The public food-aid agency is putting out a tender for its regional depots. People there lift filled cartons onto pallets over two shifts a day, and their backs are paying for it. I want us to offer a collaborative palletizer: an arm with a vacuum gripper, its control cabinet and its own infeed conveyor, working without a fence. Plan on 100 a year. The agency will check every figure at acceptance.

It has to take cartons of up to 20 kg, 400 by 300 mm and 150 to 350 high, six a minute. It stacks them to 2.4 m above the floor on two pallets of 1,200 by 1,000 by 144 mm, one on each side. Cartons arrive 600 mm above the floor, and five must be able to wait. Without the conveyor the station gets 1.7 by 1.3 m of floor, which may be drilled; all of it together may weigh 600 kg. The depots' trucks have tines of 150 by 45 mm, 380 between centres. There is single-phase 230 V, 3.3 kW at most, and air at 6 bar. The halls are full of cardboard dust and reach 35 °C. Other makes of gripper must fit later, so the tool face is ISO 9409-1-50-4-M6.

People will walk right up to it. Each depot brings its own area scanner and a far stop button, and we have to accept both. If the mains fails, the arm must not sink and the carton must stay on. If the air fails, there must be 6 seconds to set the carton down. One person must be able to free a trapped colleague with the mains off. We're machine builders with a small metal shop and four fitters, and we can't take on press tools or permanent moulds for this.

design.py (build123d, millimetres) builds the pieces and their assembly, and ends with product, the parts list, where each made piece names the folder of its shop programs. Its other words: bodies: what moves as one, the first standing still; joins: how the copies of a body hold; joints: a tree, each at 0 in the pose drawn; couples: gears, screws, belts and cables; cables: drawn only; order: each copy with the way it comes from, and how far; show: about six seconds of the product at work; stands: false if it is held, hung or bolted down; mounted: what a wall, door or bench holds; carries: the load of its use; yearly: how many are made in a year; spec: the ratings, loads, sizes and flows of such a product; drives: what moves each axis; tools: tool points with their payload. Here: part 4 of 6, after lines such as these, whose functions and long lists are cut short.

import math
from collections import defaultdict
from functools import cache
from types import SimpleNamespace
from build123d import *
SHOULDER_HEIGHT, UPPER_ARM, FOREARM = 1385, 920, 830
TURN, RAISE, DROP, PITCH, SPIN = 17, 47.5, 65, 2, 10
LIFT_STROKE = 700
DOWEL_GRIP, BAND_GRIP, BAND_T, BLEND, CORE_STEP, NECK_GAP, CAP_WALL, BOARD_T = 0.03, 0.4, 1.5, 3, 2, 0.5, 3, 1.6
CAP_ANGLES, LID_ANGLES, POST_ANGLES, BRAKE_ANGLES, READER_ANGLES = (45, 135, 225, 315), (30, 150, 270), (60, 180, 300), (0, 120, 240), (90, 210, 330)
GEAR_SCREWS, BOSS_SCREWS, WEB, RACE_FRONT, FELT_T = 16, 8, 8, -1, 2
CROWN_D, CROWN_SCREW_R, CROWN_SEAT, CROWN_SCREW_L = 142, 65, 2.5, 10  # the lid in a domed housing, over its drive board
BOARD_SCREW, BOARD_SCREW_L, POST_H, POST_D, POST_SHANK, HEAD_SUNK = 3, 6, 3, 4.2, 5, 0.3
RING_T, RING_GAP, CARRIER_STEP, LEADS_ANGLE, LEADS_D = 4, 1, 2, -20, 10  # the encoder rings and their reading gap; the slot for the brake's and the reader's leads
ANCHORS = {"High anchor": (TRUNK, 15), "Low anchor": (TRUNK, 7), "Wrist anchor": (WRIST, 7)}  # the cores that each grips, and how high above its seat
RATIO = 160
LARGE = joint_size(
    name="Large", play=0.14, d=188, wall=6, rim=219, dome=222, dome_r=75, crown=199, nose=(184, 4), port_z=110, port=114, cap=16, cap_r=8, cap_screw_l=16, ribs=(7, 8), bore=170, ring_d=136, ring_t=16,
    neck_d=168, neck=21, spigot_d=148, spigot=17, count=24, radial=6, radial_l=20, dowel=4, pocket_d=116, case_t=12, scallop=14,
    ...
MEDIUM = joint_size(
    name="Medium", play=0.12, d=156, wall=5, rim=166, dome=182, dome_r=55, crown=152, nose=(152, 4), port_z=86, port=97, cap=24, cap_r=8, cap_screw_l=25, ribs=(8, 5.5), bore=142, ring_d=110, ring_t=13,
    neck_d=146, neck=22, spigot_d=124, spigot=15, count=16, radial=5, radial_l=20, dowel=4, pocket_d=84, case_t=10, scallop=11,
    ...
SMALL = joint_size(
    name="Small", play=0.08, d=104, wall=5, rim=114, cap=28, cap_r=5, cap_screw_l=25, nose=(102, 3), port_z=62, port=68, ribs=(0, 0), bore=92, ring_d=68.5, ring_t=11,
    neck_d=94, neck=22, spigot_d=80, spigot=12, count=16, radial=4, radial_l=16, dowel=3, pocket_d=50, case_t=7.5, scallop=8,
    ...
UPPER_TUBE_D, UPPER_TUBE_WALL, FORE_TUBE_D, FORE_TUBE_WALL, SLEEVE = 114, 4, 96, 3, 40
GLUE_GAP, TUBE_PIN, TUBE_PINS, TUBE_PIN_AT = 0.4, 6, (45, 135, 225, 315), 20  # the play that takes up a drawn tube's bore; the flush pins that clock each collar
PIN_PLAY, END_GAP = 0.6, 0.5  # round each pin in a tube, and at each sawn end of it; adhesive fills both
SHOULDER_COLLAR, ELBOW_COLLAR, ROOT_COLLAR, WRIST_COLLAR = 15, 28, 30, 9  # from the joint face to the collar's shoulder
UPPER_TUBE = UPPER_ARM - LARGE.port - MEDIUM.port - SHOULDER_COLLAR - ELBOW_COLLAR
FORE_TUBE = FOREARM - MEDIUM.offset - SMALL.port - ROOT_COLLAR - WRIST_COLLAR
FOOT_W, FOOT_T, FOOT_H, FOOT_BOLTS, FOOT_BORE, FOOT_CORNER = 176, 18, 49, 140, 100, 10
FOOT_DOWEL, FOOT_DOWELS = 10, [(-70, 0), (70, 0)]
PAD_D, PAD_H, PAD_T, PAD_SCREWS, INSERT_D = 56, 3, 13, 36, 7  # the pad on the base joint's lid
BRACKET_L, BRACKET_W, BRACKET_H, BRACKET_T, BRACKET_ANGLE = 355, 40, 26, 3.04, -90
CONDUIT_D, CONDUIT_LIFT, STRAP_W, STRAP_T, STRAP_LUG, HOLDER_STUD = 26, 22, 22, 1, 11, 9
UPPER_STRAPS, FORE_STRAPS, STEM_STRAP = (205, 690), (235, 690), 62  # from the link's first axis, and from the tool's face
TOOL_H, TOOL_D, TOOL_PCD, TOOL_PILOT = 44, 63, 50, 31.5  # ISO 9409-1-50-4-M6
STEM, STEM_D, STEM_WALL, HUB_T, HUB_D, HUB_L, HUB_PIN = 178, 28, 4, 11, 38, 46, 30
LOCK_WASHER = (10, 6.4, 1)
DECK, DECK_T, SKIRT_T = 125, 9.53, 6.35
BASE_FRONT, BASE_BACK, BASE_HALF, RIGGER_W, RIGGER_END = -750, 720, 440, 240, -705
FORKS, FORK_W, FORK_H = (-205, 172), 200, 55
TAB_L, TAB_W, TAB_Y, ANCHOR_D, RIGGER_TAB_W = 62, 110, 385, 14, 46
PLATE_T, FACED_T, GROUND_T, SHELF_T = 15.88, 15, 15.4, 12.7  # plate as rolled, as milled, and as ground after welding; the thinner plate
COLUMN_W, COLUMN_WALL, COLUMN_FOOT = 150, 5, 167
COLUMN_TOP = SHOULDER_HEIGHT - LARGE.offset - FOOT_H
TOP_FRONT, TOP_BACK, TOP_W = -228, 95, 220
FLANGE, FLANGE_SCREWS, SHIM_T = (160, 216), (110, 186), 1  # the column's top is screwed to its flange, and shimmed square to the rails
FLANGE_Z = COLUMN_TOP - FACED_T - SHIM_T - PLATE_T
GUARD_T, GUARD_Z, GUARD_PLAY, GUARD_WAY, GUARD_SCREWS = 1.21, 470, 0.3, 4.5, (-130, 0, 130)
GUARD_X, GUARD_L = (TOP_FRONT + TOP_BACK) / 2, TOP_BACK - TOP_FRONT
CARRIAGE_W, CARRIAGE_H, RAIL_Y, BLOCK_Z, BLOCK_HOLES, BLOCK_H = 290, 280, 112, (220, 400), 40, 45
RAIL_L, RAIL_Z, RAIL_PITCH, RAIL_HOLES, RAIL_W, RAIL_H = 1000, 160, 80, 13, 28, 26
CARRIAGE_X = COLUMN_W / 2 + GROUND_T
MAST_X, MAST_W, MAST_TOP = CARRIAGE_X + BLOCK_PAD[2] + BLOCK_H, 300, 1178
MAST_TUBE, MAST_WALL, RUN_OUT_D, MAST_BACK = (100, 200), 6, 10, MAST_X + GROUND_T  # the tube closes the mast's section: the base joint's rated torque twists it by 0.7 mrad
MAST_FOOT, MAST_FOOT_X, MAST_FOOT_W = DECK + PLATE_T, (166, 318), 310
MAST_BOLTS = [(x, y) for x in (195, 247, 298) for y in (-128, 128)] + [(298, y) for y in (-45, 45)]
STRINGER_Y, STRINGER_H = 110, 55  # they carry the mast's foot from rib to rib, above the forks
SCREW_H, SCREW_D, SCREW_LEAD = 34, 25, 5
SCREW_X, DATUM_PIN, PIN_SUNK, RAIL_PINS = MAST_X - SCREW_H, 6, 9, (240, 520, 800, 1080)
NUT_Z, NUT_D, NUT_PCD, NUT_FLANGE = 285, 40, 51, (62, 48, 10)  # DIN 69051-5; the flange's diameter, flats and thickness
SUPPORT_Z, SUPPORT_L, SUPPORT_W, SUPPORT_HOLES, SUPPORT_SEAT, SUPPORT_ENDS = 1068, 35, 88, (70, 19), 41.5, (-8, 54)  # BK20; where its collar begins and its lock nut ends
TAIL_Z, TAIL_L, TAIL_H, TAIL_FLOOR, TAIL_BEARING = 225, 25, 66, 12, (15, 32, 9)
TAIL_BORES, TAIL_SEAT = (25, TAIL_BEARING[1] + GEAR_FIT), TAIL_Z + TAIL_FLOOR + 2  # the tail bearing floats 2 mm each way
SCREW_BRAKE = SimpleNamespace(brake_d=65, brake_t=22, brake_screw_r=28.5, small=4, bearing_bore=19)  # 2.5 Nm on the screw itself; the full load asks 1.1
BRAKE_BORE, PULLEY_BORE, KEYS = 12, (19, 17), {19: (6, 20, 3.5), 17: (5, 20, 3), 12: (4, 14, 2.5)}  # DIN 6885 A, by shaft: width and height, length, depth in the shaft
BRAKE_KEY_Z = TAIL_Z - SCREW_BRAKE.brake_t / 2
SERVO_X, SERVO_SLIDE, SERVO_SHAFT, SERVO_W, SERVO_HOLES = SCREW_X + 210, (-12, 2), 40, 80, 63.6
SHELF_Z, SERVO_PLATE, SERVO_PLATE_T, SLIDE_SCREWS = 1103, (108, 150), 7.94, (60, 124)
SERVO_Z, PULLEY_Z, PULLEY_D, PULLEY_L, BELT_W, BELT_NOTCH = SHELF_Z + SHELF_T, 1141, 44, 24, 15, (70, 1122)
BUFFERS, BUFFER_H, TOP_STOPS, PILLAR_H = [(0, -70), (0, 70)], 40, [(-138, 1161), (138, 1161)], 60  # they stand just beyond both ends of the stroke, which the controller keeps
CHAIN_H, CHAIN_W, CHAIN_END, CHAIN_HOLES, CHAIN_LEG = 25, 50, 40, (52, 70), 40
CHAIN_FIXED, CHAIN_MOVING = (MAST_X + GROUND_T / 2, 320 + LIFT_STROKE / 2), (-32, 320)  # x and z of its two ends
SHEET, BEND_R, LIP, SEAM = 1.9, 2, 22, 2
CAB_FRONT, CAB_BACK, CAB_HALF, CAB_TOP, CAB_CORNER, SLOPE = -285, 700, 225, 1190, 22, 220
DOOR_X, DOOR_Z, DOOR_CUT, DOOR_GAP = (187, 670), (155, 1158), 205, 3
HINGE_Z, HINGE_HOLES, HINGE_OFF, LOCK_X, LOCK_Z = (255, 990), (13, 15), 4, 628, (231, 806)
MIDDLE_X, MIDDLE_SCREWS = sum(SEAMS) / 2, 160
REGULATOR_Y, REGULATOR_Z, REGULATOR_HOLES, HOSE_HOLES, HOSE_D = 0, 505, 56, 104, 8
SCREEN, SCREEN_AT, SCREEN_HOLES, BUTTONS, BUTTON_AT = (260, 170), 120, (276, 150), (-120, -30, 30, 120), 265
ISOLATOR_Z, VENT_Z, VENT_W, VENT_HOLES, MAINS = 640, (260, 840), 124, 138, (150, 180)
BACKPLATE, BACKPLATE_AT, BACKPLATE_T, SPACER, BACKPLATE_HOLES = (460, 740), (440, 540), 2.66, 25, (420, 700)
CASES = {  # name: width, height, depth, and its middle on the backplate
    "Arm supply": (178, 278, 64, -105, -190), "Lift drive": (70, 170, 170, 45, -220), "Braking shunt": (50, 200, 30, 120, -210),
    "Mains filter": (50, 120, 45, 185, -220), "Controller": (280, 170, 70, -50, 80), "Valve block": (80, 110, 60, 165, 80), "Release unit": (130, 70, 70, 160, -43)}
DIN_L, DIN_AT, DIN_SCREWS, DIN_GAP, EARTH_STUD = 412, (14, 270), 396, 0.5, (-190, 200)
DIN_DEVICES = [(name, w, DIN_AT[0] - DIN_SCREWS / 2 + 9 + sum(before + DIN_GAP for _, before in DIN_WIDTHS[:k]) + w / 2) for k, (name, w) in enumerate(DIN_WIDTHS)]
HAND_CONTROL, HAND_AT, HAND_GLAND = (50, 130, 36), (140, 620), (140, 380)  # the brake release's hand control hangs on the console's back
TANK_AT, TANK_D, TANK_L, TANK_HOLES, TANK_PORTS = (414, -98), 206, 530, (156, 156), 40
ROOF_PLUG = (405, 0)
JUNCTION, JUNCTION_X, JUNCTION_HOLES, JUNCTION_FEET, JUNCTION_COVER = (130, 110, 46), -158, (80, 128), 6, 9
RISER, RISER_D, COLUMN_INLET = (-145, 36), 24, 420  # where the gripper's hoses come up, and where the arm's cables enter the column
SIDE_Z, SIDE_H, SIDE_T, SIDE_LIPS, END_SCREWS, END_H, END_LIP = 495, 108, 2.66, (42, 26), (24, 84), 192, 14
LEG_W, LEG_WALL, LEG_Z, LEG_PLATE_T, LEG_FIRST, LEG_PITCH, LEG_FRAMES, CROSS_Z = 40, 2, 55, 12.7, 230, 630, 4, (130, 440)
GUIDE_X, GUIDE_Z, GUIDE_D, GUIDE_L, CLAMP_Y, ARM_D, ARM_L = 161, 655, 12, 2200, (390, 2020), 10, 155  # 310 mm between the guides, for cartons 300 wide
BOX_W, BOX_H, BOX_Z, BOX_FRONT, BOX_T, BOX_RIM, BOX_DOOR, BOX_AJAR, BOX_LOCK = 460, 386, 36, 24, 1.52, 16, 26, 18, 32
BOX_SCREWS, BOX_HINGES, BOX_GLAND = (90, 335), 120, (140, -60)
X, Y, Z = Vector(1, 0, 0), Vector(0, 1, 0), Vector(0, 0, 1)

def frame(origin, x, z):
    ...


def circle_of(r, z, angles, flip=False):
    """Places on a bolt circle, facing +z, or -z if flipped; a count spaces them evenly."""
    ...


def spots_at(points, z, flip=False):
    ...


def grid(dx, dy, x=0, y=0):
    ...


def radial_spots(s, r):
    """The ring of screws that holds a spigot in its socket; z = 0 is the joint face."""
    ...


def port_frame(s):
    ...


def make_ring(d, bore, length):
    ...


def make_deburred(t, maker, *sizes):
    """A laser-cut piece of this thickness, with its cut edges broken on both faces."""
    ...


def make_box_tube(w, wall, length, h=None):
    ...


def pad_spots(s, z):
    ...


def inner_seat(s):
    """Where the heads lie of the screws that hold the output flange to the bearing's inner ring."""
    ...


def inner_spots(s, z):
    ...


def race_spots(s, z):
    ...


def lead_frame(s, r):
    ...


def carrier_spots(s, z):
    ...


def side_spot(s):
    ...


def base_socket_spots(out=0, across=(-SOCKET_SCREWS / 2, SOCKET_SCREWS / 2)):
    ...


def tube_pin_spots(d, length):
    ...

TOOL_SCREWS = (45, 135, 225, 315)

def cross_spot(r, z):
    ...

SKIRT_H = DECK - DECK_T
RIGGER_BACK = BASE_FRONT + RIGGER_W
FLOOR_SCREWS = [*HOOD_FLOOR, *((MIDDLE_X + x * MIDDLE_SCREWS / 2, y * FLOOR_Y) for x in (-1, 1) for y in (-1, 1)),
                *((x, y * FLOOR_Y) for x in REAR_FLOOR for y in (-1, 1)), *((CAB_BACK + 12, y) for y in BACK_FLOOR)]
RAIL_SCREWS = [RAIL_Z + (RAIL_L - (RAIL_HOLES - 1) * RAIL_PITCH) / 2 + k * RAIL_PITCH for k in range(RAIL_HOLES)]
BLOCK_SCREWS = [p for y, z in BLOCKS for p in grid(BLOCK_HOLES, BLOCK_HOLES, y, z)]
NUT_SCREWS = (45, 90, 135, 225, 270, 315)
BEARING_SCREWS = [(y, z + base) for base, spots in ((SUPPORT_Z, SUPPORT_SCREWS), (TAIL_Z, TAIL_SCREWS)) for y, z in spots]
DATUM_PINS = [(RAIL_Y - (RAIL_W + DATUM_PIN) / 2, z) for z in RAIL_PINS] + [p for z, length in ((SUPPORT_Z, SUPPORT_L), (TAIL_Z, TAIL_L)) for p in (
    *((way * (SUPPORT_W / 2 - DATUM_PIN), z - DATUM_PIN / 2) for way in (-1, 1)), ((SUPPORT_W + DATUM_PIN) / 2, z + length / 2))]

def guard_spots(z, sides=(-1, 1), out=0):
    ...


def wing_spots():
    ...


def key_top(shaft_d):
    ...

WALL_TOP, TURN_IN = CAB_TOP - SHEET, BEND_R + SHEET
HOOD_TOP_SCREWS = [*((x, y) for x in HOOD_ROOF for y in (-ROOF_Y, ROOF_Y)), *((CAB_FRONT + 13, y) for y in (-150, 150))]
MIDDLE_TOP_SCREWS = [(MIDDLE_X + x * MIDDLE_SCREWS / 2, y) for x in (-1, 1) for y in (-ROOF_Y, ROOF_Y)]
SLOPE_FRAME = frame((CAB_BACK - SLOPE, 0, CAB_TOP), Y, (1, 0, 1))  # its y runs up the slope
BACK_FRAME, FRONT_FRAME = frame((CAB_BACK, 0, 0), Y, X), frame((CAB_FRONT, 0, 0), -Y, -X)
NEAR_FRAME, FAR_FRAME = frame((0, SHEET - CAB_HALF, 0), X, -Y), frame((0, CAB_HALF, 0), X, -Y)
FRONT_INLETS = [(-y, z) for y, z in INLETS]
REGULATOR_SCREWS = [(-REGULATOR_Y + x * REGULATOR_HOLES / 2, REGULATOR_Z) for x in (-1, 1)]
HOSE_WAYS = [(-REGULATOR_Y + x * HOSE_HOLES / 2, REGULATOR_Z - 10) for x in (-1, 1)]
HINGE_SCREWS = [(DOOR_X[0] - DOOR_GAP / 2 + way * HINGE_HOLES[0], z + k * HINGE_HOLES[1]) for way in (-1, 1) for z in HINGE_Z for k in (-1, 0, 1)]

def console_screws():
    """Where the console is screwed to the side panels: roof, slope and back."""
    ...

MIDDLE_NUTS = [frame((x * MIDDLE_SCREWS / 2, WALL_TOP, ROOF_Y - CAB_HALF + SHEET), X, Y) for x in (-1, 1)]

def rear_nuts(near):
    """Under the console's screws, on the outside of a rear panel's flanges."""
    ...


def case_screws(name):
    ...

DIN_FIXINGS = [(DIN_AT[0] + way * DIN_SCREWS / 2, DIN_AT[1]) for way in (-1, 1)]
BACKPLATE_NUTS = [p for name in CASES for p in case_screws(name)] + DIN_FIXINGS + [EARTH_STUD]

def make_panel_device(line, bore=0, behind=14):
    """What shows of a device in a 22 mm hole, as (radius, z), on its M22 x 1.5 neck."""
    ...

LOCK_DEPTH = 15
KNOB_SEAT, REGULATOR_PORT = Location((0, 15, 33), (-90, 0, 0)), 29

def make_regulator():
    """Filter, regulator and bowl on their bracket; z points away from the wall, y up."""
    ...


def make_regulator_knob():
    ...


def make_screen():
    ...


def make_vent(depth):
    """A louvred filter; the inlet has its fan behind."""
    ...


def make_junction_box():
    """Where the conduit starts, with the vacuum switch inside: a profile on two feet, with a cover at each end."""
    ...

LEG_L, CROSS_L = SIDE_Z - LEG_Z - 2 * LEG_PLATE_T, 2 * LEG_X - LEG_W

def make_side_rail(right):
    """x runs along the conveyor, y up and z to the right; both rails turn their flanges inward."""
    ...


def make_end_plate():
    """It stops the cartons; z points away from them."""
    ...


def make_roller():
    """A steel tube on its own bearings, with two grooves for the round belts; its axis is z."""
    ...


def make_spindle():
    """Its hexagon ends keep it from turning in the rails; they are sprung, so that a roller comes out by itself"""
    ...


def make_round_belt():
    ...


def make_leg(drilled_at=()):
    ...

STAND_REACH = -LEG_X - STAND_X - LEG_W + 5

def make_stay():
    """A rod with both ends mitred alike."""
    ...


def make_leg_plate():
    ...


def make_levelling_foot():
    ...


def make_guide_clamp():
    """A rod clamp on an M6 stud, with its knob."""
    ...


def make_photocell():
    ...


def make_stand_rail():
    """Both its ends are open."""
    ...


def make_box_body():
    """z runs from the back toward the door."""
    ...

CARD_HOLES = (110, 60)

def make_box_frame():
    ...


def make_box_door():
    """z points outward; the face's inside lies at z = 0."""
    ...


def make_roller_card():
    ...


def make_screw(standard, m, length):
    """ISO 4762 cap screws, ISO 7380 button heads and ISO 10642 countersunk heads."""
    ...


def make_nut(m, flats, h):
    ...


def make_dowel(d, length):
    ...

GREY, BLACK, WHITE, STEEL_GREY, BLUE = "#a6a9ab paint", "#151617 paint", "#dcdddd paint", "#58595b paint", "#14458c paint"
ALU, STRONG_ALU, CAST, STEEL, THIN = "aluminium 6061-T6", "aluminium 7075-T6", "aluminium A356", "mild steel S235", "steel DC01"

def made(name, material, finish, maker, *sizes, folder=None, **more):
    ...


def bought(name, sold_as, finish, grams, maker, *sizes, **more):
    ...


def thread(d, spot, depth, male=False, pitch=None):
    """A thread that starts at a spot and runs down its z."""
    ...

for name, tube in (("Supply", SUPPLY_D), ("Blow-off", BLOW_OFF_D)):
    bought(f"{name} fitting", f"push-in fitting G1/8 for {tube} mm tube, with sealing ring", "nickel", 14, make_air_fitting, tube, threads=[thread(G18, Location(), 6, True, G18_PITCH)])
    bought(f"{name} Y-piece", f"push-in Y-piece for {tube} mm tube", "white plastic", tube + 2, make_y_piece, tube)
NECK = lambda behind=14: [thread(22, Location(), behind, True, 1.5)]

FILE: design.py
bought("Push button", "lit push button 22 mm, 24 V", "green plastic", 35, make_panel_device, [(14, 0), (14, 9, 1)], 0, 45, threads=NECK(45))
bought("Isolator", "main switch 2-pole 250 V 25 A, 22 mm mounting", "red plastic", 120, make_panel_device, [(32, 0), (32, 8, 2), (18, 8), (16, 26, -3)], 0, 50, threads=NECK(50))
bought("Gland", "cable gland M22 with strain relief", "black plastic", 15, make_panel_device, [(14, 0), (14, 6), (12, 6), (12, 24, -5)], 13, threads=NECK())
bought("Blanking plug", "blanking plug M22", "dark grey plastic", 5, make_panel_device, [(14, 0), (14, 4, 1)], 0, 9, threads=NECK(9))
bought("Connector", "circular panel connector M22, 8 pins, 24 V", "nickel", 45, make_panel_device, [(14, 0), (14, 5), (9, 5), (9, 16), (11, 16), (11, 34, 1)], 0, threads=NECK())
bought("Air coupling", "bulkhead air coupling M22, 10 bar", "nickel", 70, make_panel_device, [(14, 0), (14, 7), (10, 7), (10, 20), (12, 20), (12, 38, 1), (6, 38), (6, 52)], 8, threads=NECK())
REGULATOR = "filter regulator G3/8, 0.5 to 8.5 bar, with bracket"
bought("Regulator", REGULATOR, "aluminium", 380, make_regulator)
bought("Regulator knob", REGULATOR, "black plastic", 30, make_regulator_knob)
bought("Screen", "touch screen 10 inch, 24 V 10 W", "black plastic", 1100, make_screen, threads=[thread(4, p, 7.5) for p in spots_at(grid(*SCREEN_HOLES), 0, flip=True)])
bought("Filter fan", "filter fan 24 V 5 W, 124 mm cut-out", "light grey plastic", 450, make_vent, 55)
bought("Outlet filter", "outlet filter, 124 mm cut-out", "light grey plastic", 150, make_vent, 18)
bought("Junction box", "junction box with vacuum switch, 24 V", "black plastic", 450, make_junction_box)

made("Right rail", STEEL, STEEL_GREY, make_deburred, SIDE_T, make_side_rail, True)
made("Left rail", STEEL, STEEL_GREY, make_deburred, SIDE_T, make_side_rail, False)
made("End plate", STEEL, STEEL_GREY, make_deburred, SIDE_T, make_end_plate)
made("Leg", STEEL, STEEL_GREY, make_leg)
made("Box leg", STEEL, STEEL_GREY, make_leg, BOX_SCREWS)
made("Leg plate", STEEL, STEEL_GREY, make_deburred, LEG_PLATE_T, make_leg_plate)
made("Cross tube", STEEL, STEEL_GREY, make_box_tube, LEG_W - 10, LEG_WALL, CROSS_L)
made("Long tube", STEEL, STEEL_GREY, make_box_tube, LEG_W - 10, LEG_WALL, LEG_PITCH - LEG_W)
made("Stand tube", STEEL, STEEL_GREY, make_box_tube, LEG_W - 10, LEG_WALL, STAND_REACH)
made("Stand rail", STEEL, STEEL_GREY, make_stand_rail)
made("Stay", STEEL, STEEL_GREY, make_stay)
made("Guide rod", "stainless steel 304", "stainless steel", make_ring, GUIDE_D, 0, GUIDE_L)
made("Guide arm", "stainless steel 304", "stainless steel", make_ring, ARM_D, 0, ARM_L)
made("Box body", THIN, STEEL_GREY, make_deburred, BOX_T, make_box_body)
made("Box frame", THIN, STEEL_GREY, make_deburred, BOX_T, make_box_frame)
made("Box door", THIN, STEEL_GREY, make_deburred, BOX_T, make_box_door)
ROLLER, MOTOR_ROLLER = "conveyor roller 50 mm with two belt grooves", "motor roller 50 mm, 24 V 50 W, with gearbox and two belt grooves"
bought("Roller", ROLLER, "zinc steel", 750, make_roller)
bought("Spindle", ROLLER, "steel", 390, make_spindle)
bought("Motor roller", MOTOR_ROLLER, "zinc steel", 1900, make_roller)
bought("Motor spindle", MOTOR_ROLLER, "steel", 390, make_spindle)
bought("Round belt", "round belt 5 mm, polyurethane, 270 long", "#c9cccd rubber", 7, make_round_belt, material="TPU")
bought("Levelling foot", "levelling foot 84 mm, M10", "black plastic", 130, make_levelling_foot, threads=[thread(10, Location((0, 0, LEG_Z + 30)), LEG_Z, male=True)])
bought("Guide clamp", "guide rod clamp 10 mm with knob, on an M6 stud", "black plastic", 70, make_guide_clamp, threads=[thread(6, Location(), 8, male=True)])
bought("Photocell", "diffuse photocell 24 V on an M6 post", "black plastic", 40, make_photocell, threads=[thread(6, Location(), 8, male=True)])
bought("Roller card", "motor roller controller for three zones, 24 V 6 A", "black plastic", 150, make_roller_card, threads=[thread(4, p, 9) for p in spots_at(grid(*CARD_HOLES)[::3], 0, flip=True)])
bought("Washer M6", "ISO7089 M6", None, None, make_ring, 12, 6.4, 1.6)
bought("Lock washer M6", "serrated lock washer M6, {} x {} x {}".format(*LOCK_WASHER), "steel", None, make_ring, *LOCK_WASHER, material="steel C45")
bought("Washer M12", "ISO7089 M12", None, None, make_ring, 24, 13, 2.5)
bought("Washer M4", "ISO7089 M4", None, None, make_ring, 9, 4.3, 0.8)
bought("Washer M5", "ISO7089 M5", None, None, make_ring, 10, 5.3, 1)
for m, flats, h in ((4, 7, 3.2), (6, 10, 5.2), (10, 16, 8.4)):
    bought(f"Nut M{m}", f"ISO4032 M{m}", None, None, make_nut, m, flats, h)
for d, length in ((3, 8), (4, 8), (6, 8), (6, 14), (6, 36), (10, 24)):
    bought(f"Dowel {d}x{length}", f"ISO2338 {d}x{length}", BLACK if (d, length) == (TUBE_PIN, 8) else None, None, make_dowel, d, length)  # the links' pins are painted over


# ---------------------------------------------------------------- where each copy goes, and in which order

places, bodies, joins, joints, couples, drives, order = defaultdict(list), defaultdict(list, frame=[]), [], [], [], [], []
FLIP = Location((0, 0, 0), (180, 0, 0))


def at(x=0, y=0, z=0, turn=0):
    return Location((x, y, z), (0, 0, turn))


def point(place, x=0, y=0, z=0):
    return (place * Location((x, y, z))).position


def axis(place, x=0, y=0, z=1):
    return point(place, x, y, z) - place.position


def put(piece, place, body="frame"):
    places[piece].append(place)
    bodies[body].append(f"{piece}-{len(places[piece])}")
    return bodies[body][-1]


def step(steps, copies, way=None, travel=60, **more):
    copies = [copies] if isinstance(copies, str) else list(copies)
    steps.append({"put": copies, **({"from": [round(v, 6) for v in way], "travel": travel} if way is not None and steps else {}), **more})
    return copies[0]


def fit(steps, piece, place, body="frame", way=None, travel=60, **more):
    return step(steps, put(piece, place, body), way, travel, **more)


def group(steps, name, inside, way, travel):
    steps.append({"group": name, "steps": inside})
    steps.append({"put": ["@" + name], "from": [round(v, 6) for v in way], "travel": travel})


def screws(steps, m, length, spots, body="frame", head="Cap", beside=None, **more):
    """Screws that bear on these spots; those that point the same way go in together. In a narrow place they first come in from beside(spot)."""
    standard, name, rows = {"Cap": "ISO4762", "Button": "ISO7380", "Countersunk": "ISO10642"}[head], f"{head} screw M{m}x{length}", defaultdict(list)
    bought(name, f"{standard} M{m}x{length}", None, None, make_screw, standard, m, length)
    for spot in spots:
        rows[tuple(tuple(round(v, 6) + 0 for v in move) for move in (axis(spot), beside(spot) if beside else ()))].append(put(name, spot, body))
    for (way, side), copies in rows.items():
        if side:
            step(steps, copies, path=[[v * (length + 2) for v in way], list(side)], **more)
        else:
            step(steps, copies, way, length + 2, **more)
    return [copy for row in rows.values() for copy in row]


def join(kind, one, *others):
    joins.extend([one, other, kind] for other in others)


def hinge(name, on, moves, place, **more):
    joints.append({"name": name, "type": "hinge", "on": on, "moves": moves, "at": list(place.position), "axis": list(axis(place)), **more})


def panel_device(steps, piece, spot, t, body="frame", mate=None):
    copy = step(steps, [put(piece, spot, body), *([mate] if mate else [])], axis(spot), 70)
    fit(steps, "Panel nut", spot * at(z=-t) * FLIP, body, -axis(spot), 55)
    return copy


def press_nuts(steps, sheet, m, spots, t=SHEET, body="frame"):
    """Behind these spots of a sheet."""
    for spot in spots:
        join("press", sheet, fit(steps, f"Press nut M{m}", spot * at(z=-t) * FLIP, body, -axis(spot), 3))


earth_studs = {}


def earth_stud(steps, sheet, name, spot, body="frame"):
    join("weld", fit(steps, "Weld stud", spot, body, axis(spot), 20), sheet)
    earth_studs[name] = (body, point(spot, z=20), axis(spot))


# Every screw and nut of arm, lift and gripper is set with thread locker
# The base is welded upside down on its deck
base = []
deck = fit(base, "Deck", at(z=SKIRT_H))
along, across = lambda x, y: frame((x, y + SKIRT_T, 0), X, -Y), lambda x, y: frame((x, y, 0), Y, X)
skirts = {}
for key, piece, place in [("near", "Near skirt", along(0, -BASE_HALF)), ("far", "Far skirt", along(0, BASE_HALF - SKIRT_T)), ("end", "Outrigger end", along(BASE_FRONT, RIGGER_END)),
                          ("front", "Front skirt", across(BASE_FRONT, RIGGER_END + SKIRT_T)), ("side", "Outrigger side", across(RIGGER_BACK - SKIRT_T, RIGGER_END + SKIRT_T)),
                          *((x, "Base rib", across(x, SKIRT_T - BASE_HALF)) for x in (*(f + d for f in FORKS for d in (-FORK_W / 2 - SKIRT_T, FORK_W / 2)), BASE_BACK - SKIRT_T))]:
    skirts[key] = fit(base, piece, place, way=-Z, travel=130)
    join("weld", skirts[key], deck, *([skirts["near"], skirts["far"]] if piece == "Base rib" else []))
mast_ribs = (FORKS[1] - FORK_W / 2 - SKIRT_T, FORKS[1] + FORK_W / 2)
for y in (-STRINGER_Y, STRINGER_Y):
    join("weld", fit(base, "Stringer", along(FORKS[1] - FORK_W / 2, y - SKIRT_T / 2) * at(y=SKIRT_H - STRINGER_H), way=-Z, travel=130), deck, *(skirts[x] for x in mast_ribs))
join("weld", skirts["front"], skirts["far"], skirts["end"])
join("weld", skirts["side"], skirts["near"], skirts["end"])
anchors = [fit(base, "Outrigger tab", at(RIGGER_BACK, RIGGER_END), way=-Z)]
join("weld", anchors[0], skirts["side"])
for way in (-1, 1):
    anchors.append(fit(base, "Anchor tab", at(BASE_BACK, way * TAB_Y), way=X))
    join("weld", anchors[-1], skirts[BASE_BACK - SKIRT_T])
    join("weld", fit(base, "Tab gusset", along(BASE_BACK, way * (TAB_Y + TAB_W / 2 - 12) - SKIRT_T / 2) * at(y=SKIRT_T), way=X), anchors[-1], skirts[BASE_BACK - SKIRT_T])
order += [{"group": "base", "steps": base}, {"put": ["@base"]}]

# After welding the mast lies on its back: its whole face is ground, and then drilled; it stays bare under rails and bearings
mast, on_mast = [], lambda y, z, height=0: frame((MAST_X - height, y, z), Y, -X)
mast_foot = fit(mast, "Mast foot", at(z=DECK))
mast_plate = fit(mast, "Mast", frame((MAST_BACK, 0, 0), -Y, -X), way=Z)
join("weld", mast_plate, mast_foot)
join("weld", mast_tube := fit(mast, "Mast tube", at(MAST_BACK + MAST_TUBE[0] / 2, 0, MAST_FOOT), way=X), mast_plate, mast_foot)
join("weld", fit(mast, "Shelf", at(z=SHELF_Z), way=X), mast_tube, mast_plate)
earth_stud(mast, mast_tube, "mast", frame((MAST_BACK + MAST_TUBE[0] / 2, -MAST_TUBE[1] / 2, 620), X, -Y))
pins = [put("Dowel 6x14", on_mast(*p, -PIN_SUNK)) for p in DATUM_PINS]
step(mast, pins, -X, 15)
join("press", mast_plate, *pins)
group(order, "mast", mast, Z, 100)
screws(order, 10, 25, spots_at(MAST_BOLTS, MAST_FOOT))
step(order, [put("Buffer", p) for p in spots_at(BUFFERS, DECK)], Z, 20)
# The master rail is pushed against its pins; the other is tightened once the column has run along it
for y in (RAIL_Y, -RAIL_Y):
    rail = frame((MAST_X, y, RAIL_Z), Y, Z)
    blocks = [put("Rail block", rail * at(z=z - RAIL_Z), "column") for z in BLOCK_Z]
    step(order, [put("Rail", rail), *blocks], -X)
    spots = [on_mast(y, z, RAIL_H - 12) for z in RAIL_SCREWS]
    screws(order, 8, 25, spots[4:])
    screws(order, 8, 25, spots[:4], aside={block: [0, 0, 400] for block in blocks})


def keyed_pulley(steps, name, shaft, x, bore, body):
    place = at(x, 0, PULLEY_Z)
    join("press", shaft, fit(steps, f"{name} key", place, body, Y, 10))
    pulley = fit(steps, f"{name} pulley", place, body, Z, 30)
    fit(steps, "Set screw M6x8", place * cross_spot(key_top(bore) + 8, 0), body, Y, 20)
    return pulley


# The ball screw gets its nut's bracket, its bearings, brake and pulley on the bench
lift, nut, support, tail = [], at(SCREW_X, 0, NUT_Z), at(SCREW_X, 0, SUPPORT_Z), at(SCREW_X, 0, TAIL_Z)
ball_screw, ball_nut = put("Ball screw", at(SCREW_X), "ball screw"), put("Ball nut", nut, "column")
step(lift, [ball_screw, ball_nut])
fit(lift, "Nut bracket", nut, "column", Z, PULLEY_Z + PULLEY_L - NUT_Z)
screws(lift, 6, 25, [nut * p for p in circle_of(NUT_PCD / 2, -NUT_FLANGE[2], NUT_SCREWS, flip=True)], "column")
rings = [put("Support bearing", support, "ball screw"), put("Tail bearing inner", at(SCREW_X, 0, TAIL_SEAT), "ball screw")]
step(lift, [put("Support housing", support), rings[0]], Z, 110)
step(lift, [put("Tail bearing outer", at(SCREW_X, 0, TAIL_SEAT)), rings[1]], -Z, 50)
fit(lift, "Tail block", tail, way=-Z, travel=50)
join("press", ball_screw, *rings, fit(lift, "Brake key", at(SCREW_X, 0, BRAKE_KEY_Z), "ball screw", Y, 10))
step(lift, [put("Screw brake", tail), put("Screw brake disc", tail, "ball screw")], -Z, 30)
screws(lift, SCREW_BRAKE.small, 25, [tail * p for p in circle_of(SCREW_BRAKE.brake_screw_r, SCREW_BRAKE.small - SCREW_BRAKE.brake_t, BRAKE_ANGLES, flip=True)])
screw_pulley = keyed_pulley(lift, "Screw", ball_screw, SCREW_X, PULLEY_BORE[1], "ball screw")
group(order, "screw", lift, -X, 100)
screws(order, 8, 55, [on_mast(*p, SUPPORT_SEAT) for p in BEARING_SCREWS])

# The servo goes down through the shelf on its plate; it is slid in for the belt to go on, and drawn back to tighten it
motor, servo_face = [], frame((SERVO_X, 0, SERVO_Z), -X, -Z)
fit(motor, "Servo plate", at(SERVO_X, 0, SERVO_Z))
servo, servo_shaft = put("Servo", servo_face), put("Servo shaft", servo_face * at(z=-SERVO_SHAFT), "servo shaft")
step(motor, [servo, servo_shaft], -Z, 50)
screws(motor, 6, 16, [servo_face * p for p in spots_at(grid(SERVO_HOLES, SERVO_HOLES), 8)])
servo_pulley = keyed_pulley(motor, "Servo", servo_shaft, SERVO_X, PULLEY_BORE[0], "servo shaft")
group(order, "servo", motor, Z, 200)
lift_belt = fit(order, "Lift belt", at(SCREW_X, 0, PULLEY_Z, -90), in_place="wound")
slide_screws = spots_at(grid(*SLIDE_SCREWS, SERVO_X), SERVO_Z + SERVO_PLATE_T)
step(order, [put("Washer M6", p) for p in slide_screws], Z, 10)
screws(order, 6, 20, [p * at(z=1.6) for p in slide_screws])

# After welding the column lies on its front, and the carriage is ground and drilled; nothing stands above that face
column = []
column_tube = fit(column, "Column", at(z=COLUMN_FOOT), "column")
join("weld", column_tube, fit(column, "Carriage", across(COLUMN_W / 2, 0), "column", X),
     fit(column, "Chain arm", across(CHAIN_MOVING[0] - SHELF_T / 2, COLUMN_W / 2) * at(y=CHAIN_MOVING[1]), "column", Y), fit(column, "Guard frame", at(z=GUARD_Z), "column", Z, COLUMN_TOP - GUARD_Z),
     fit(column, "Column flange", at(z=FLANGE_Z), "column", Z))
group(order, "column", column, -X, 150)
for way in (-1, 1):
    step(order, [put("Block pad", across(CARRIAGE_X, way * RAIL_Y) * at(y=z), "column") for z in BLOCK_Z], Y * way, 80)
sideways = lambda p: Y * math.copysign(150, p.position.Y)
screws(order, 8, 50, [frame((COLUMN_W / 2, *p), Y, -X) for p in BLOCK_SCREWS], "column", beside=sideways)
# The nut finds its place as the lift is run to each end; its bracket's screws and its own are tightened last
screws(order, 10, 35, [nut * p * at(z=GROUND_T) for p in wing_spots()], "column", beside=sideways)
step(order, [put("Shim", p, "column") for p in spots_at(grid(*FLANGE_SCREWS), FLANGE_Z + PLATE_T)], Z, 10)
column_top = fit(order, "Column top", at(z=COLUMN_TOP - FACED_T), "column", Z)
screws(order, 10, 30, spots_at(grid(*FLANGE_SCREWS), FLANGE_Z, flip=True), "column")
fit(order, "Gland", cross_spot(COLUMN_W / 2, COLUMN_INLET), "column", Y, 20)
for way, turn in ((-1, 0), (1, 180)):
    fit(order, "Column guard", at(GUARD_X, turn=turn), "column", Y * way, TOP_W / 2 + 20)
    screws(order, 4, 8, [p for z in (GUARD_Z + DECK_T / 2, COLUMN_TOP - FACED_T / 2) for p in guard_spots(z, [way], GUARD_T)], "column", head="Button")
chain_ends = [(body, frame((x, MAST_W / 2, z), -X, Y)) for body, (x, z) in (("frame", CHAIN_FIXED), ("column", CHAIN_MOVING))]
for body, place in chain_ends:
    fit(order, "Chain end", place, body, Y)
    screws(order, 5, 12, [place * at(0, v, 5) for v in CHAIN_HOLES], body, head="Button")
top_stops = [on_mast(*p) for p in TOP_STOPS]
step(order, [put("Pillar", p) for p in top_stops], -X)
screws(order, 8, 70, [p * at(z=PILLAR_H) for p in top_stops])
tank = at(*TANK_AT, DECK)
fit(order, "Air tank", tank, way=Z)

screws(order, 5, 12, [tank * p for p in spots_at(grid(*TANK_HOLES), 3)], head="Button", beside=lambda p: Y * math.copysign(250, p.position.Y - TANK_AT[1]))
# Servo and screw each have a brake; the lift drive drops both if the load leaves the servo, as when the belt breaks
joints.append({"name": "lift", "type": "slide", "on": "frame", "moves": "column", "at": [MAST_X, 0, sum(BLOCK_Z) / 2], "axis": [0, 0, 1], "range": [0, LIFT_STROKE]})
hinge("ball screw", "frame", "ball screw", support)
hinge("lift servo", "frame", "servo shaft", at(SERVO_X, 0, SERVO_Z))
couples += [{"follows": "ball screw", "drive": "lift", "ratio": -360 / SCREW_LEAD, "between": [ball_screw, ball_nut], "unit": True},
            {"follows": "lift servo", "drive": "ball screw", "between": [servo_pulley, screw_pulley], "belt": lift_belt}]
drives.append({"joint": "lift", "by": [servo, servo_shaft], "rated": 2500, "peak": 7500, "speed": 100, "brake": True})

# The far panel carries the backplate and its electrics
electrics = []
backplate = FAR_FRAME * at(*BACKPLATE_AT, SHEET + SPACER + BACKPLATE_T)
far_panel = fit(electrics, "Far panel", FAR_FRAME)
earth_stud(electrics, far_panel, "far panel", FAR_FRAME * at(160, 980, SHEET))
press_nuts(electrics, far_panel, 4, rear_nuts(False))
posts = [backplate * p for p in spots_at(grid(*BACKPLATE_HOLES), -BACKPLATE_T - SPACER)]
step(electrics, [put("Backplate post", p) for p in posts], -Y)
screws(electrics, 6, 12, [p * at(z=-SHEET) * FLIP for p in posts], head="Button")
inside = []
press_nuts(inside, fit(inside, "Backplate", backplate * at(z=-BACKPLATE_T)), 5, [backplate * at(*p) for p in BACKPLATE_NUTS], BACKPLATE_T)
group(electrics, "backplate", inside, -Y, 60)
screws(electrics, 6, 12, [p * at(z=SPACER + BACKPLATE_T) for p in posts], head="Button")
step(electrics, [put(name, backplate * at(*size[3:])) for name, size in CASES.items()], -Y)
fit(electrics, "Earth stud", backplate * at(*EARTH_STUD), way=-Y, travel=15)
din_rail = fit(electrics, "Top-hat rail", backplate * at(*DIN_AT), way=-Y)
screws(electrics, 5, 8, [backplate * at(*p, 2) for name in CASES for p in case_screws(name)] + [backplate * at(*p, 1) for p in DIN_FIXINGS], head="Button")
for name, _, u in DIN_DEVICES:
    join("clamp", din_rail, fit(electrics, name, backplate * at(u, DIN_AT[1]), way=X, travel=DIN_AT[0] + DIN_L / 2 - u + 35))
group(order, "far panel", electrics, Y, 250)


def butt_hinge(steps, place, body):
    step(steps, [put("Hinge fixed", place), put("Hinge moving", place, body)], axis(place, 0, -1, 0), 20)


def cam_lock(steps, name, spot, t, cam, door):
    insert = put("Lock insert", spot, name)
    barrel = panel_device(steps, "Lock barrel", spot, t, door, insert)
    fit(steps, cam, spot, name, -axis(spot), 20)
    fit(steps, "Washer M5", spot * at(z=-LOCK_DEPTH - 2.5) * FLIP, name, -axis(spot), 20)
    screws(steps, 5, 8, [spot * at(z=-LOCK_DEPTH - 3.5) * FLIP], name)
    hinge(name, door, name, spot, range=[0, 90], holds_by=[insert, barrel])


# The near panel and its door
near, door = [], []
door_panel = fit(near, "Door panel", NEAR_FRAME)
join("weld", door_panel, fit(near, "Door stop", NEAR_FRAME * at(z=-SHEET), way=Y))
earth_stud(near, door_panel, "door panel", NEAR_FRAME * at(140, 860) * FLIP)
press_nuts(near, door_panel, 4, rear_nuts(True) + [NEAR_FRAME * p for p in spots_at(HINGE_SCREWS[:6], SHEET)])
door_sheet, rib = fit(door, "Door", NEAR_FRAME, "door"), NEAR_FRAME * at(LOCK_X - 90, DOOR_Z[0] + 40) * Location((0, 0, 0), (0, 180, 0))
join("weld", door_sheet, door_rib := fit(door, "Door rib", rib, "door", Y))
earth_stud(door, door_rib, "door", rib * at(0, 680, SHEET), "door")
press_nuts(door, door_sheet, 4, [NEAR_FRAME * p for p in spots_at(HINGE_SCREWS[6:], SHEET)], body="door")
group(near, "door", door, -Y, 60)
door_hinges = [at(DOOR_X[0] - DOOR_GAP / 2, -CAB_HALF - HINGE_OFF, z) for z in HINGE_Z]
for place in door_hinges:
    butt_hinge(near, place, "door")
for body, spots in (("frame", HINGE_SCREWS[:6]), ("door", HINGE_SCREWS[6:])):
    screws(near, 4, 8, [NEAR_FRAME * p for p in spots_at(spots, SHEET + 2.5)], body, head="Button")
hinge("door", "frame", "door", door_hinges[0] * FLIP, range=[0, 171], after={"lower lock": 90, "upper lock": 90}, holds_by="hand")
for name, z in zip(("lower lock", "upper lock"), LOCK_Z):
    cam_lock(near, name, NEAR_FRAME * at(LOCK_X, z, SHEET), SHEET, "Door cam", "door")
group(order, "near panel", near, -Y, 100)
for name, wall in (("near middle panel", NEAR_FRAME * at(MIDDLE_X)), ("far middle panel", at(MIDDLE_X, turn=180) * NEAR_FRAME)):
    inside = []
    panel = fit(inside, "Middle panel", wall)
    earth_stud(inside, panel, name, wall * at(0, 1000) * FLIP)
    press_nuts(inside, panel, 4, [wall * p for p in MIDDLE_NUTS])
    group(order, name, inside, axis(wall), 60)

# The hood, with the air and signal connections on the conveyor face
hood = []
join("weld", hood_sheet := fit(hood, "Hood", at()), fit(hood, "Hood skirt", at(z=DECK), way=-Z))
earth_stud(hood, hood_sheet, "hood", NEAR_FRAME * at(-170, 900) * FLIP)
press_nuts(hood, hood_sheet, 4, spots_at(HOOD_TOP_SCREWS, WALL_TOP) + [FRONT_FRAME * p for p in spots_at(REGULATOR_SCREWS, 0)])
hose_ways = [FRONT_FRAME * p for p in spots_at(HOSE_WAYS, 0)]
step(hood, [put("Hose grommet", p) for p in hose_ways], -X, 10)
regulator = FRONT_FRAME * at(-REGULATOR_Y, REGULATOR_Z)
knob = [put("Regulator knob", regulator * KNOB_SEAT, "air pressure"), put("Regulator", regulator)]
step(hood, knob, -X)
hinge("air pressure", "frame", "air pressure", regulator * KNOB_SEAT, holds_by=knob)
screws(hood, 4, 8, [FRONT_FRAME * p for p in spots_at(REGULATOR_SCREWS, 3)], head="Button")
inlets = [FRONT_FRAME * p for p in spots_at(FRONT_INLETS, 0)]
for piece, spot in zip(("Connector", "Connector", "Air coupling", "Connector", "Connector", "Gland"), inlets):
    panel_device(hood, piece, spot, SHEET)
group(order, "hood", hood, -X, 250)
fit(order, "Front roof", at(z=WALL_TOP), way=-X, travel=300)
screws(order, 4, 8, spots_at(HOOD_TOP_SCREWS + MIDDLE_TOP_SCREWS[:2], CAB_TOP), head="Button")

console = []
console_sheet, vent_screws = fit(console, "Console", at()), [p for z in VENT_Z for p in grid(VENT_HOLES, VENT_HOLES, y=z)]
earth_stud(console, console_sheet, "console", BACK_FRAME * at(-140, 760, -SHEET) * FLIP)
press_nuts(console, console_sheet, 4, [BACK_FRAME * p for p in spots_at(vent_screws, 0)])
screen = SLOPE_FRAME * at(y=-SCREEN_AT)
fit(console, "Screen", screen, way=axis(screen))
screws(console, 4, 8, [screen * p for p in spots_at(grid(*SCREEN_HOLES), -SHEET, flip=True)], head="Button")
buttons = [SLOPE_FRAME * at(y, -BUTTON_AT) for y in BUTTONS]
mains, hand_gland, hand_control = (BACK_FRAME * at(*p) for p in (MAINS, HAND_GLAND, HAND_AT))
for piece, spot in zip(("Stop button", "Push button", "Push button", "Push button", "Isolator", "Gland", "Gland", "Blanking plug"), [*buttons, BACK_FRAME * at(y=ISOLATOR_Z), mains, hand_gland, at(*ROOF_PLUG, CAB_TOP)]):
    panel_device(console, piece, spot, SHEET)
for piece, z in zip(("Filter fan", "Outlet filter"), VENT_Z):
    fit(console, piece, BACK_FRAME * at(y=z), way=X)
screws(console, 4, 10, [BACK_FRAME * p for p in spots_at(vent_screws, 5)], head="Button")
group(order, "console", console, X, 720)
screws(order, 4, 8, [p for row in console_screws() for p in row], head="Button")
screws(order, 5, 10, spots_at(FLOOR_SCREWS, DECK + SHEET), head="Button", beside=lambda p: (Y * p.position.Y if abs(p.position.Y) > CAB_HALF else X * p.position.X).normalized() * 150)
join("magnet", fit(order, "Hand control", hand_control, way=X), console_sheet)

sin, cos = lambda a: math.sin(math.radians(a)), lambda a: math.cos(math.radians(a))
OUT = Vector(-cos(TURN), -sin(TURN), 0)
SIDE = Z.cross(OUT)
UPPER, FORE, TOOL = OUT * cos(RAISE) + Z * sin(RAISE), OUT * cos(DROP) - Z * sin(DROP), OUT * cos(DROP + PITCH) - Z * sin(DROP + PITCH)
BASE_AT = Z * SHOULDER_HEIGHT
SHOULDER_AT = BASE_AT + SIDE * (LARGE.port + LARGE.offset)
ELBOW_AT = SHOULDER_AT + UPPER * UPPER_ARM
ROLL_AT = ELBOW_AT - SIDE * (MEDIUM.port + MEDIUM.offset)
PITCH_AT = ROLL_AT + FORE * FOREARM
SPIN_AT = PITCH_AT + SIDE * (SMALL.port + SMALL.offset)
housings = [frame(middle + output * s.port_z, port, output) for s, middle, output, port in (
    (LARGE, BASE_AT, -Z, SIDE), (LARGE, SHOULDER_AT, -SIDE, UPPER), (MEDIUM, ELBOW_AT, -SIDE, -UPPER), (MEDIUM, ROLL_AT, FORE, SIDE), (SMALL, PITCH_AT, SIDE, -FORE), (SMALL, SPIN_AT, TOOL, -SIDE))]
SIZES = (LARGE, LARGE, MEDIUM, MEDIUM, SMALL, SMALL)
ports = [h * port_frame(s) for h, s in zip(housings, SIZES)]
foot = frame(Z * (COLUMN_TOP + FOOT_H), X, -Z)
root = housings[3] * at(z=MEDIUM.neck)
tool_flange = housings[5] * at(z=SMALL.neck, turn=SPIN + 90)
outputs = [foot, ports[0], ports[3], root, ports[5], tool_flange]  # the joint face that each output flange plugs into
# The cores are anchored on each carrier's side, where they come from the port, and over a post of each board but the last, after a loop from the hollow shaft
SIDE_ANCHORS, LOOP_ANCHORS = [name for name in ANCHORS for _ in range(2)], ["High anchor"] * 3 + ["Wrist anchor"] * 2
LINKS = ["column", "shoulder", "upper arm", "elbow", "forearm", "wrist", "gripper"]


def dowel(steps, s, face, body):
    return fit(steps, f"Dowel {s.dowel}x8", face * at(s.dowel_r, 0, -4), body, axis(face), 10)


def lock_spigot(steps, s, face, body, band=None):
    """The joint faces are pressed together while the screws are tightened crosswise."""
    spots = [face * p for p in radial_spots(s, s.screw_seat)]
    screws(steps, s.radial, s.radial_l, spots[2:-2], body, "Countersunk")
    for pair, way in ((spots[:2], 1), (spots[-2:], -1)):
        screws(steps, s.radial, s.radial_l, pair, body, "Countersunk", beside=lambda p: axis(p, 0, 200 * way, 0))
    fit(steps, band or f"{s.name} band", face, body, in_place="wound")


def build_joint(k, housing, lid, span):
    """One joint, built on the bench: its motor goes into the housing from the front, gear and output follow, and the boards go in under the lid."""
    s, h, name, steps, motor, spinning, output, cover = SIZES[k], housings[k], f"J{k + 1}", [], [], [], [], []
    n, o, rotor = s.name, outputs[k] * at(z=-s.neck), f"{name} rotor"
    case, out = (LINKS[k + 1], LINKS[k]) if k < 2 else (LINKS[k], LINKS[k + 1])
    front, rear = axis(h), -axis(h)

    def bearing(z, way):
        rings = [put(f"{n} bearing outer", h * at(z=z), case), put(f"{n} bearing inner", h * at(z=z), rotor)]
        step(spinning, rings, way, 70)
        return rings

    shaft = fit(spinning, f"{n} rotor shaft", h, rotor)
    magnets = fit(spinning, f"{n} magnet ring", h * at(z=s.stack_back), rotor, rear, 110)
    (outer, inner), (_, rear_inner) = bearing(s.front_bearing, front), bearing(s.rear_bearing, rear)
    can = fit(motor, f"{n} motor can", h, case)
    join("press", can, fit(motor, f"{n} lead bush", h * lead_frame(s, s.can_d / 2), case, axis(h * lead_frame(s, 0)), 15))
    fit(motor, f"{n} wave washer", h * at(z=s.rear_bearing - s.washer), case, front, 80)
    stator = fit(motor, f"{n} stator", h * at(z=s.stack_back), case, front, 70)
    group(motor, rotor, spinning, front, 120)
    join("glue", can, stator)
    join("glue", outer, fit(motor, f"{n} front plate", h, case, front, 40))
    disc = put(f"{n} brake disc", h * at(z=s.can_back), rotor)
    step(motor, [put(f"{n} brake", h * at(z=s.can_back), case), disc], rear, 45)
    screws(motor, s.small, s.brake_screw_l, [h * p for p in circle_of(s.brake_screw_r, s.brake_back + s.small, BRAKE_ANGLES, flip=True)], case)
    join("glue", shaft, magnets, fit(motor, f"{n} motor ring", h * at(z=s.reader + RING_GAP), rotor, rear, 15))
    cam = fit(motor, f"{n} wave generator", h * at(z=s.cam_back), rotor, front, 30)
    join("press", shaft, inner, rear_inner, disc, cam)

    fit(steps, housing, h, case)
    group(steps, f"{name} motor", motor, front, 10 - s.reader)
    spline = fit(steps, f"{n} circular spline", h, case, front, 60)
    fit(steps, f"{n} gear case", h, case, front, 40)
    screws(steps, s.gear_screw, s.gear_screw_l, [h * p for p in circle_of(s.gear_pcd / 2, s.gear_seat, GEAR_SCREWS)], case)
    step(steps, [put(f"{n} outer race", h, case), put(f"{n} inner race", o, out)], front, 30)
    screws(steps, s.race_screw, s.race_screw_l, [h * p for p in race_spots(s, s.race_seat)], case)
    fit(steps, f"{n} felt ring", h * at(z=RACE_FRONT), case, front, 30)

    # The gear's screws are of class 12.9; they and its faces are bedded in liquid sealant
    flange_copy = fit(output, f"{n} output flange", o, out)
    join("press", flange_copy, dowel(output, s, outputs[k], out))
    cup = fit(output, f"{n} flexspline", o, out, rear, 20)
    fit(output, f"{n} clamp ring", o * at(z=s.output + WEB - s.boss_screw_l), out, rear, 70)
    screws(output, s.boss_screw, s.boss_screw_l, [o * p for p in circle_of(s.boss_pcd / 2, s.output + WEB, BOSS_SCREWS)], out)
    join("glue", flange_copy, tube := fit(output, f"{n} cable tube", o * at(z=s.tube_end), out, rear, 80))
    join("press", tube, fit(output, f"{n} V-ring", o * at(z=s.cam_front), out, rear, s.cam_front - s.tube_back + 10), fit(output, f"{n} mouth bush", o * at(z=s.output + WEB), out, front, 30))
    group(steps, f"{name} output", output, front, 10 - s.tube_back)
    screws(steps, s.inner_screw, s.inner_screw_l, [o * p for p in inner_spots(s, inner_seat(s))], out)

    # The carrier is fitted out on the bench; it sets the reading gap, and the hub's screw draws the cable tube home before the tube's bond in the flange cures
    carried, steady = [], []
    hub = fit(steady, f"{n} encoder hub", o, out)
    rings = [put(f"Steady {s.steady[0]} outer", h * at(z=s.tube_back), case), put(f"Steady {s.steady[0]} inner", o * at(z=s.tube_back), out)]
    step(steady, rings, rear, 15)
    join("press", hub, rings[1])
    join("glue", hub, fit(steady, f"{n} output ring", o * at(z=s.output_ring), out, front, 15))
    carrier = fit(carried, f"{n} board carrier", h, case)
    posts = [put("Board post", h * p, case) for p in circle_of(s.post_r, s.carrier_back, POST_ANGLES, flip=True)]
    step(carried, posts, rear, 15)
    join("press", carrier, *posts)
    group(carried, f"{name} steady", steady, front, 55)
    join("glue", carrier, rings[0])
    fit(carried, f"{n} encoder reader", h * at(z=s.reader - BOARD_T), case, front, 45)
    screws(carried, BOARD_SCREW, BOARD_SCREW_L, [h * p for p in circle_of(s.reader_screw_r, s.reader, READER_ANGLES)], case)
    group(steps, f"{name} carrier", carried, rear, 120)
    screws(steps, s.small, s.carrier_screw_l, [h * p for p in carrier_spots(s, s.carrier_seat)], case)
    fit(steps, f"{n} hub screw", o * at(z=s.tube_back), out, rear, 60)
    fit(steps, SIDE_ANCHORS[k], h * side_spot(s), case, axis(h * side_spot(s)), 8)
    join("glue", carrier, fit(steps, f"{n} heat pad", h * at(z=s.carrier_back) * FLIP, case, rear, 60))
    fit(steps, "Small drive board" if s is SMALL else "Large drive board", h * at(z=s.board) * FLIP, case, rear, 60)
    on_posts = [h * p for p in circle_of(s.post_r, s.board - BOARD_T, POST_ANGLES, flip=True)]
    if k < len(LOOP_ANCHORS):
        fit(steps, LOOP_ANCHORS[k], on_posts.pop() * at(turn=90), case, rear, 60)
    screws(steps, BOARD_SCREW, BOARD_SCREW_L, on_posts, case)
    if lid.endswith("cap"):
        fit(steps, lid, h * at(z=-s.rim), case, rear, 40)
        screws(steps, s.small, s.cap_screw_l, [h * p for p in circle_of(s.cap_screw_r, -s.rim - s.cap_seat, CAP_ANGLES, flip=True)], case)
    else:
        crown = fit(cover, lid, h, case)
        for spot in pad_spots(s, PAD_T) if not k else ():
            join("press", crown, fit(cover, "Insert", h * spot * FLIP, case, front, PAD_T + 5))
        group(steps, lid.lower(), cover, rear, 40)
        screws(steps, s.small, CROWN_SCREW_L, [h * p for p in circle_of(CROWN_SCREW_R, -s.crown - CROWN_SEAT, LID_ANGLES, flip=True)], case, "Button")
    # With the circular spline held, the flexspline turns against the rotor
    hinge(name, LINKS[k], LINKS[k + 1], h * FLIP if k < 2 else h, range=span)
    hinge(rotor, case, rotor, h)
    couples.append({"follows": rotor, "drive": name, "ratio": -RATIO, "between": [cam, spline if k < 2 else cup], "unit": True})
    drives.append({"joint": name, "by": [stator, magnets], "rated": s.rated, "peak": s.peak, "speed": s.speed, "brake": True})
    return steps


holders = []


def link_tube(steps, piece, start, strap, d, origin, way, distances, body):
    """A tube bonded onto its first collar, with the conduit's straps on its upper side."""
    tube, up = fit(steps, piece, frame(start + way * END_GAP, SIDE, way), body, way, SLEEVE + 10), way.cross(SIDE)
    for distance in distances:
        place = frame(origin + way * distance, up, way)
        join("clamp", tube, fit(steps, strap, place, body, way, 700))
        holders.append((body, place * frame((d / 2 + STRAP_LUG, 0, 0), Z, X)))
        fit(steps, "Conduit holder", holders[-1][1], body, up, 15)
    return tube


def pin_collars(steps, piece, d, length, collars, body):
    for k, spot in enumerate(places[piece][0] * p for p in tube_pin_spots(d, length)):
        join("press", collars[k // len(TUBE_PINS)], fit(steps, "Dowel 6x8", spot * at(z=-8), body, axis(spot), 12))


FULL = [-360, 360]  # what the joints can do; in the station the controller keeps the arm off the cabinet, and within its conduit's slack
for spot in spots_at(FOOT_DOWELS, COLUMN_TOP - 12):
    join("press", column_top, fit(order, "Dowel 10x24", spot, "column", Z, 30))
fit(order, "Foot", foot, "column", Z)
foot_bolts = spots_at(grid(FOOT_BOLTS, FOOT_BOLTS), COLUMN_TOP + FOOT_T)
step(order, [put("Washer M12", p, "column") for p in foot_bolts], Z, 40)
screws(order, 12, 35, [p * at(z=2.5) for p in foot_bolts], "column")
group(order, "base joint", build_joint(0, "Base housing", "Base lid", FULL), Z, 40)
lock_spigot(order, LARGE, foot, "column")
fit(order, "Base socket", frame((0, -FOOT_W / 2, COLUMN_TOP + FOOT_T / 2), X, -Y), "column", -Y)
screws(order, 4, 20, [foot * p for p in base_socket_spots(12)], "column")
junction = at(JUNCTION_X, 0, COLUMN_TOP)
fit(order, "Junction box", junction, "column", -X, 150)
screws(order, 5, 12, [junction * p for p in spots_at(grid(*JUNCTION_HOLES), 3)], "column", head="Button")
bracket = housings[0] * at(z=-LARGE.dome - PAD_H, turn=BRACKET_ANGLE) * FLIP
welded = []
join("weld", fit(welded, "Conduit bracket", bracket, "shoulder"), fit(welded, "Bracket gusset", bracket * frame((0, BRACKET_T / 2, 0), X, -Y), "shoulder", -Z))
group(order, "conduit bracket", welded, Z, 60)
screws(order, 5, 12, [bracket * p for p in circle_of(PAD_SCREWS / 2, BRACKET_T, 2)], "shoulder")
holders.append(("shoulder", bracket * at(BRACKET_L) * FLIP * at(turn=135)))
fit(order, "Conduit holder", holders[-1][1], "shoulder", -Z, 15)
fit(order, "Nut M6", bracket * at(BRACKET_L, 0, BRACKET_T), "shoulder", Z, 30)
group(order, "shoulder joint", build_joint(1, "Large housing", "Large cap", FULL), SIDE, 40)
lock_spigot(order, LARGE, ports[0], "shoulder")

upper = []
collar = fit(upper, "Shoulder collar", ports[1], "upper arm")
join("press", collar, dowel(upper, LARGE, ports[1], "upper arm"))
tube = link_tube(upper, "Upper tube", ports[1].position + UPPER * SHOULDER_COLLAR, "Upper strap", UPPER_TUBE_D, SHOULDER_AT, UPPER, UPPER_STRAPS, "upper arm")
far_collar = fit(upper, "Elbow collar", ports[2], "upper arm", UPPER)
join("glue", tube, collar, far_collar)
pin_collars(upper, "Upper tube", UPPER_TUBE_D, UPPER_TUBE, (collar, far_collar), "upper arm")
join("press", far_collar, dowel(upper, MEDIUM, ports[2], "upper arm"))
group(order, "upper arm", upper, UPPER, 40)
lock_spigot(order, LARGE, ports[1], "upper arm")
group(order, "elbow joint", build_joint(2, "Medium housing", "Medium cap", [RAISE + DROP - 160, RAISE + DROP + 160]), UPPER, 40)
lock_spigot(order, MEDIUM, ports[2], "upper arm")
group(order, "roll joint", build_joint(3, "Roll housing", "Roll lid", FULL), -SIDE, 40)
lock_spigot(order, MEDIUM, ports[3], "elbow")

fore = []
collar = fit(fore, "Root collar", root, "forearm")
tube = link_tube(fore, "Forearm tube", root.position + FORE * ROOT_COLLAR, "Forearm strap", FORE_TUBE_D, ROLL_AT, FORE, FORE_STRAPS, "forearm")
far_collar = fit(fore, "Wrist collar", ports[4], "forearm", FORE)
join("glue", tube, collar, far_collar)
pin_collars(fore, "Forearm tube", FORE_TUBE_D, FORE_TUBE, (collar, far_collar), "forearm")
join("press", far_collar, dowel(fore, SMALL, ports[4], "forearm"))
group(order, "forearm", fore, FORE, 40)
lock_spigot(order, MEDIUM, root, "forearm", "Root band")
group(order, "pitch joint", build_joint(4, "Small housing", "Small cap", FULL), FORE, 40)
lock_spigot(order, SMALL, ports[4], "forearm")
group(order, "tool joint", build_joint(5, "Small housing", "Small cap", FULL), SIDE, 40)
lock_spigot(order, SMALL, ports[5], "wrist")
flange_copy = fit(order, "Tool flange", tool_flange, "gripper", TOOL, 30)
lock_spigot(order, SMALL, tool_flange, "gripper")
face = tool_flange * at(z=TOOL_H)
join("press", flange_copy, fit(order, "Dowel 6x14", face * at(TOOL_PCD / 2, 0, -7), "gripper", TOOL, 20))  # m6 in the standard's H7, set with retaining compound

# The gripper
gripper, plate, fittings = [], face * at(z=STEM), []
fit(gripper, "Tool plate", plate, "gripper")
hubs = [fit(gripper, "Stem hub", plate * FLIP, "gripper", -TOOL, 20)]
screws(gripper, 6, 20, [plate * FLIP * p for p in circle_of(TOOL_PCD / 2, HUB_T, TOOL_SCREWS)], "gripper")
stem = fit(gripper, "Stem tube", face * at(z=HUB_T + END_GAP), "gripper", -TOOL, 50)
stem_strap = face * at(z=STEM_STRAP, turn=90)
join("clamp", stem, fit(gripper, "Stem strap", stem_strap, "gripper", -TOOL, STEM_STRAP + 10))
hubs.append(fit(gripper, "Stem hub", face, "gripper", -TOOL, 50))
for hub, z in zip(hubs, (STEM - HUB_PIN, HUB_PIN)):
    join("glue", hub, stem)
    join("press", hub, fit(gripper, "Dowel 6x36", face * cross_spot(-18, z), "gripper", axis(face, 0, 1, 0), 45))
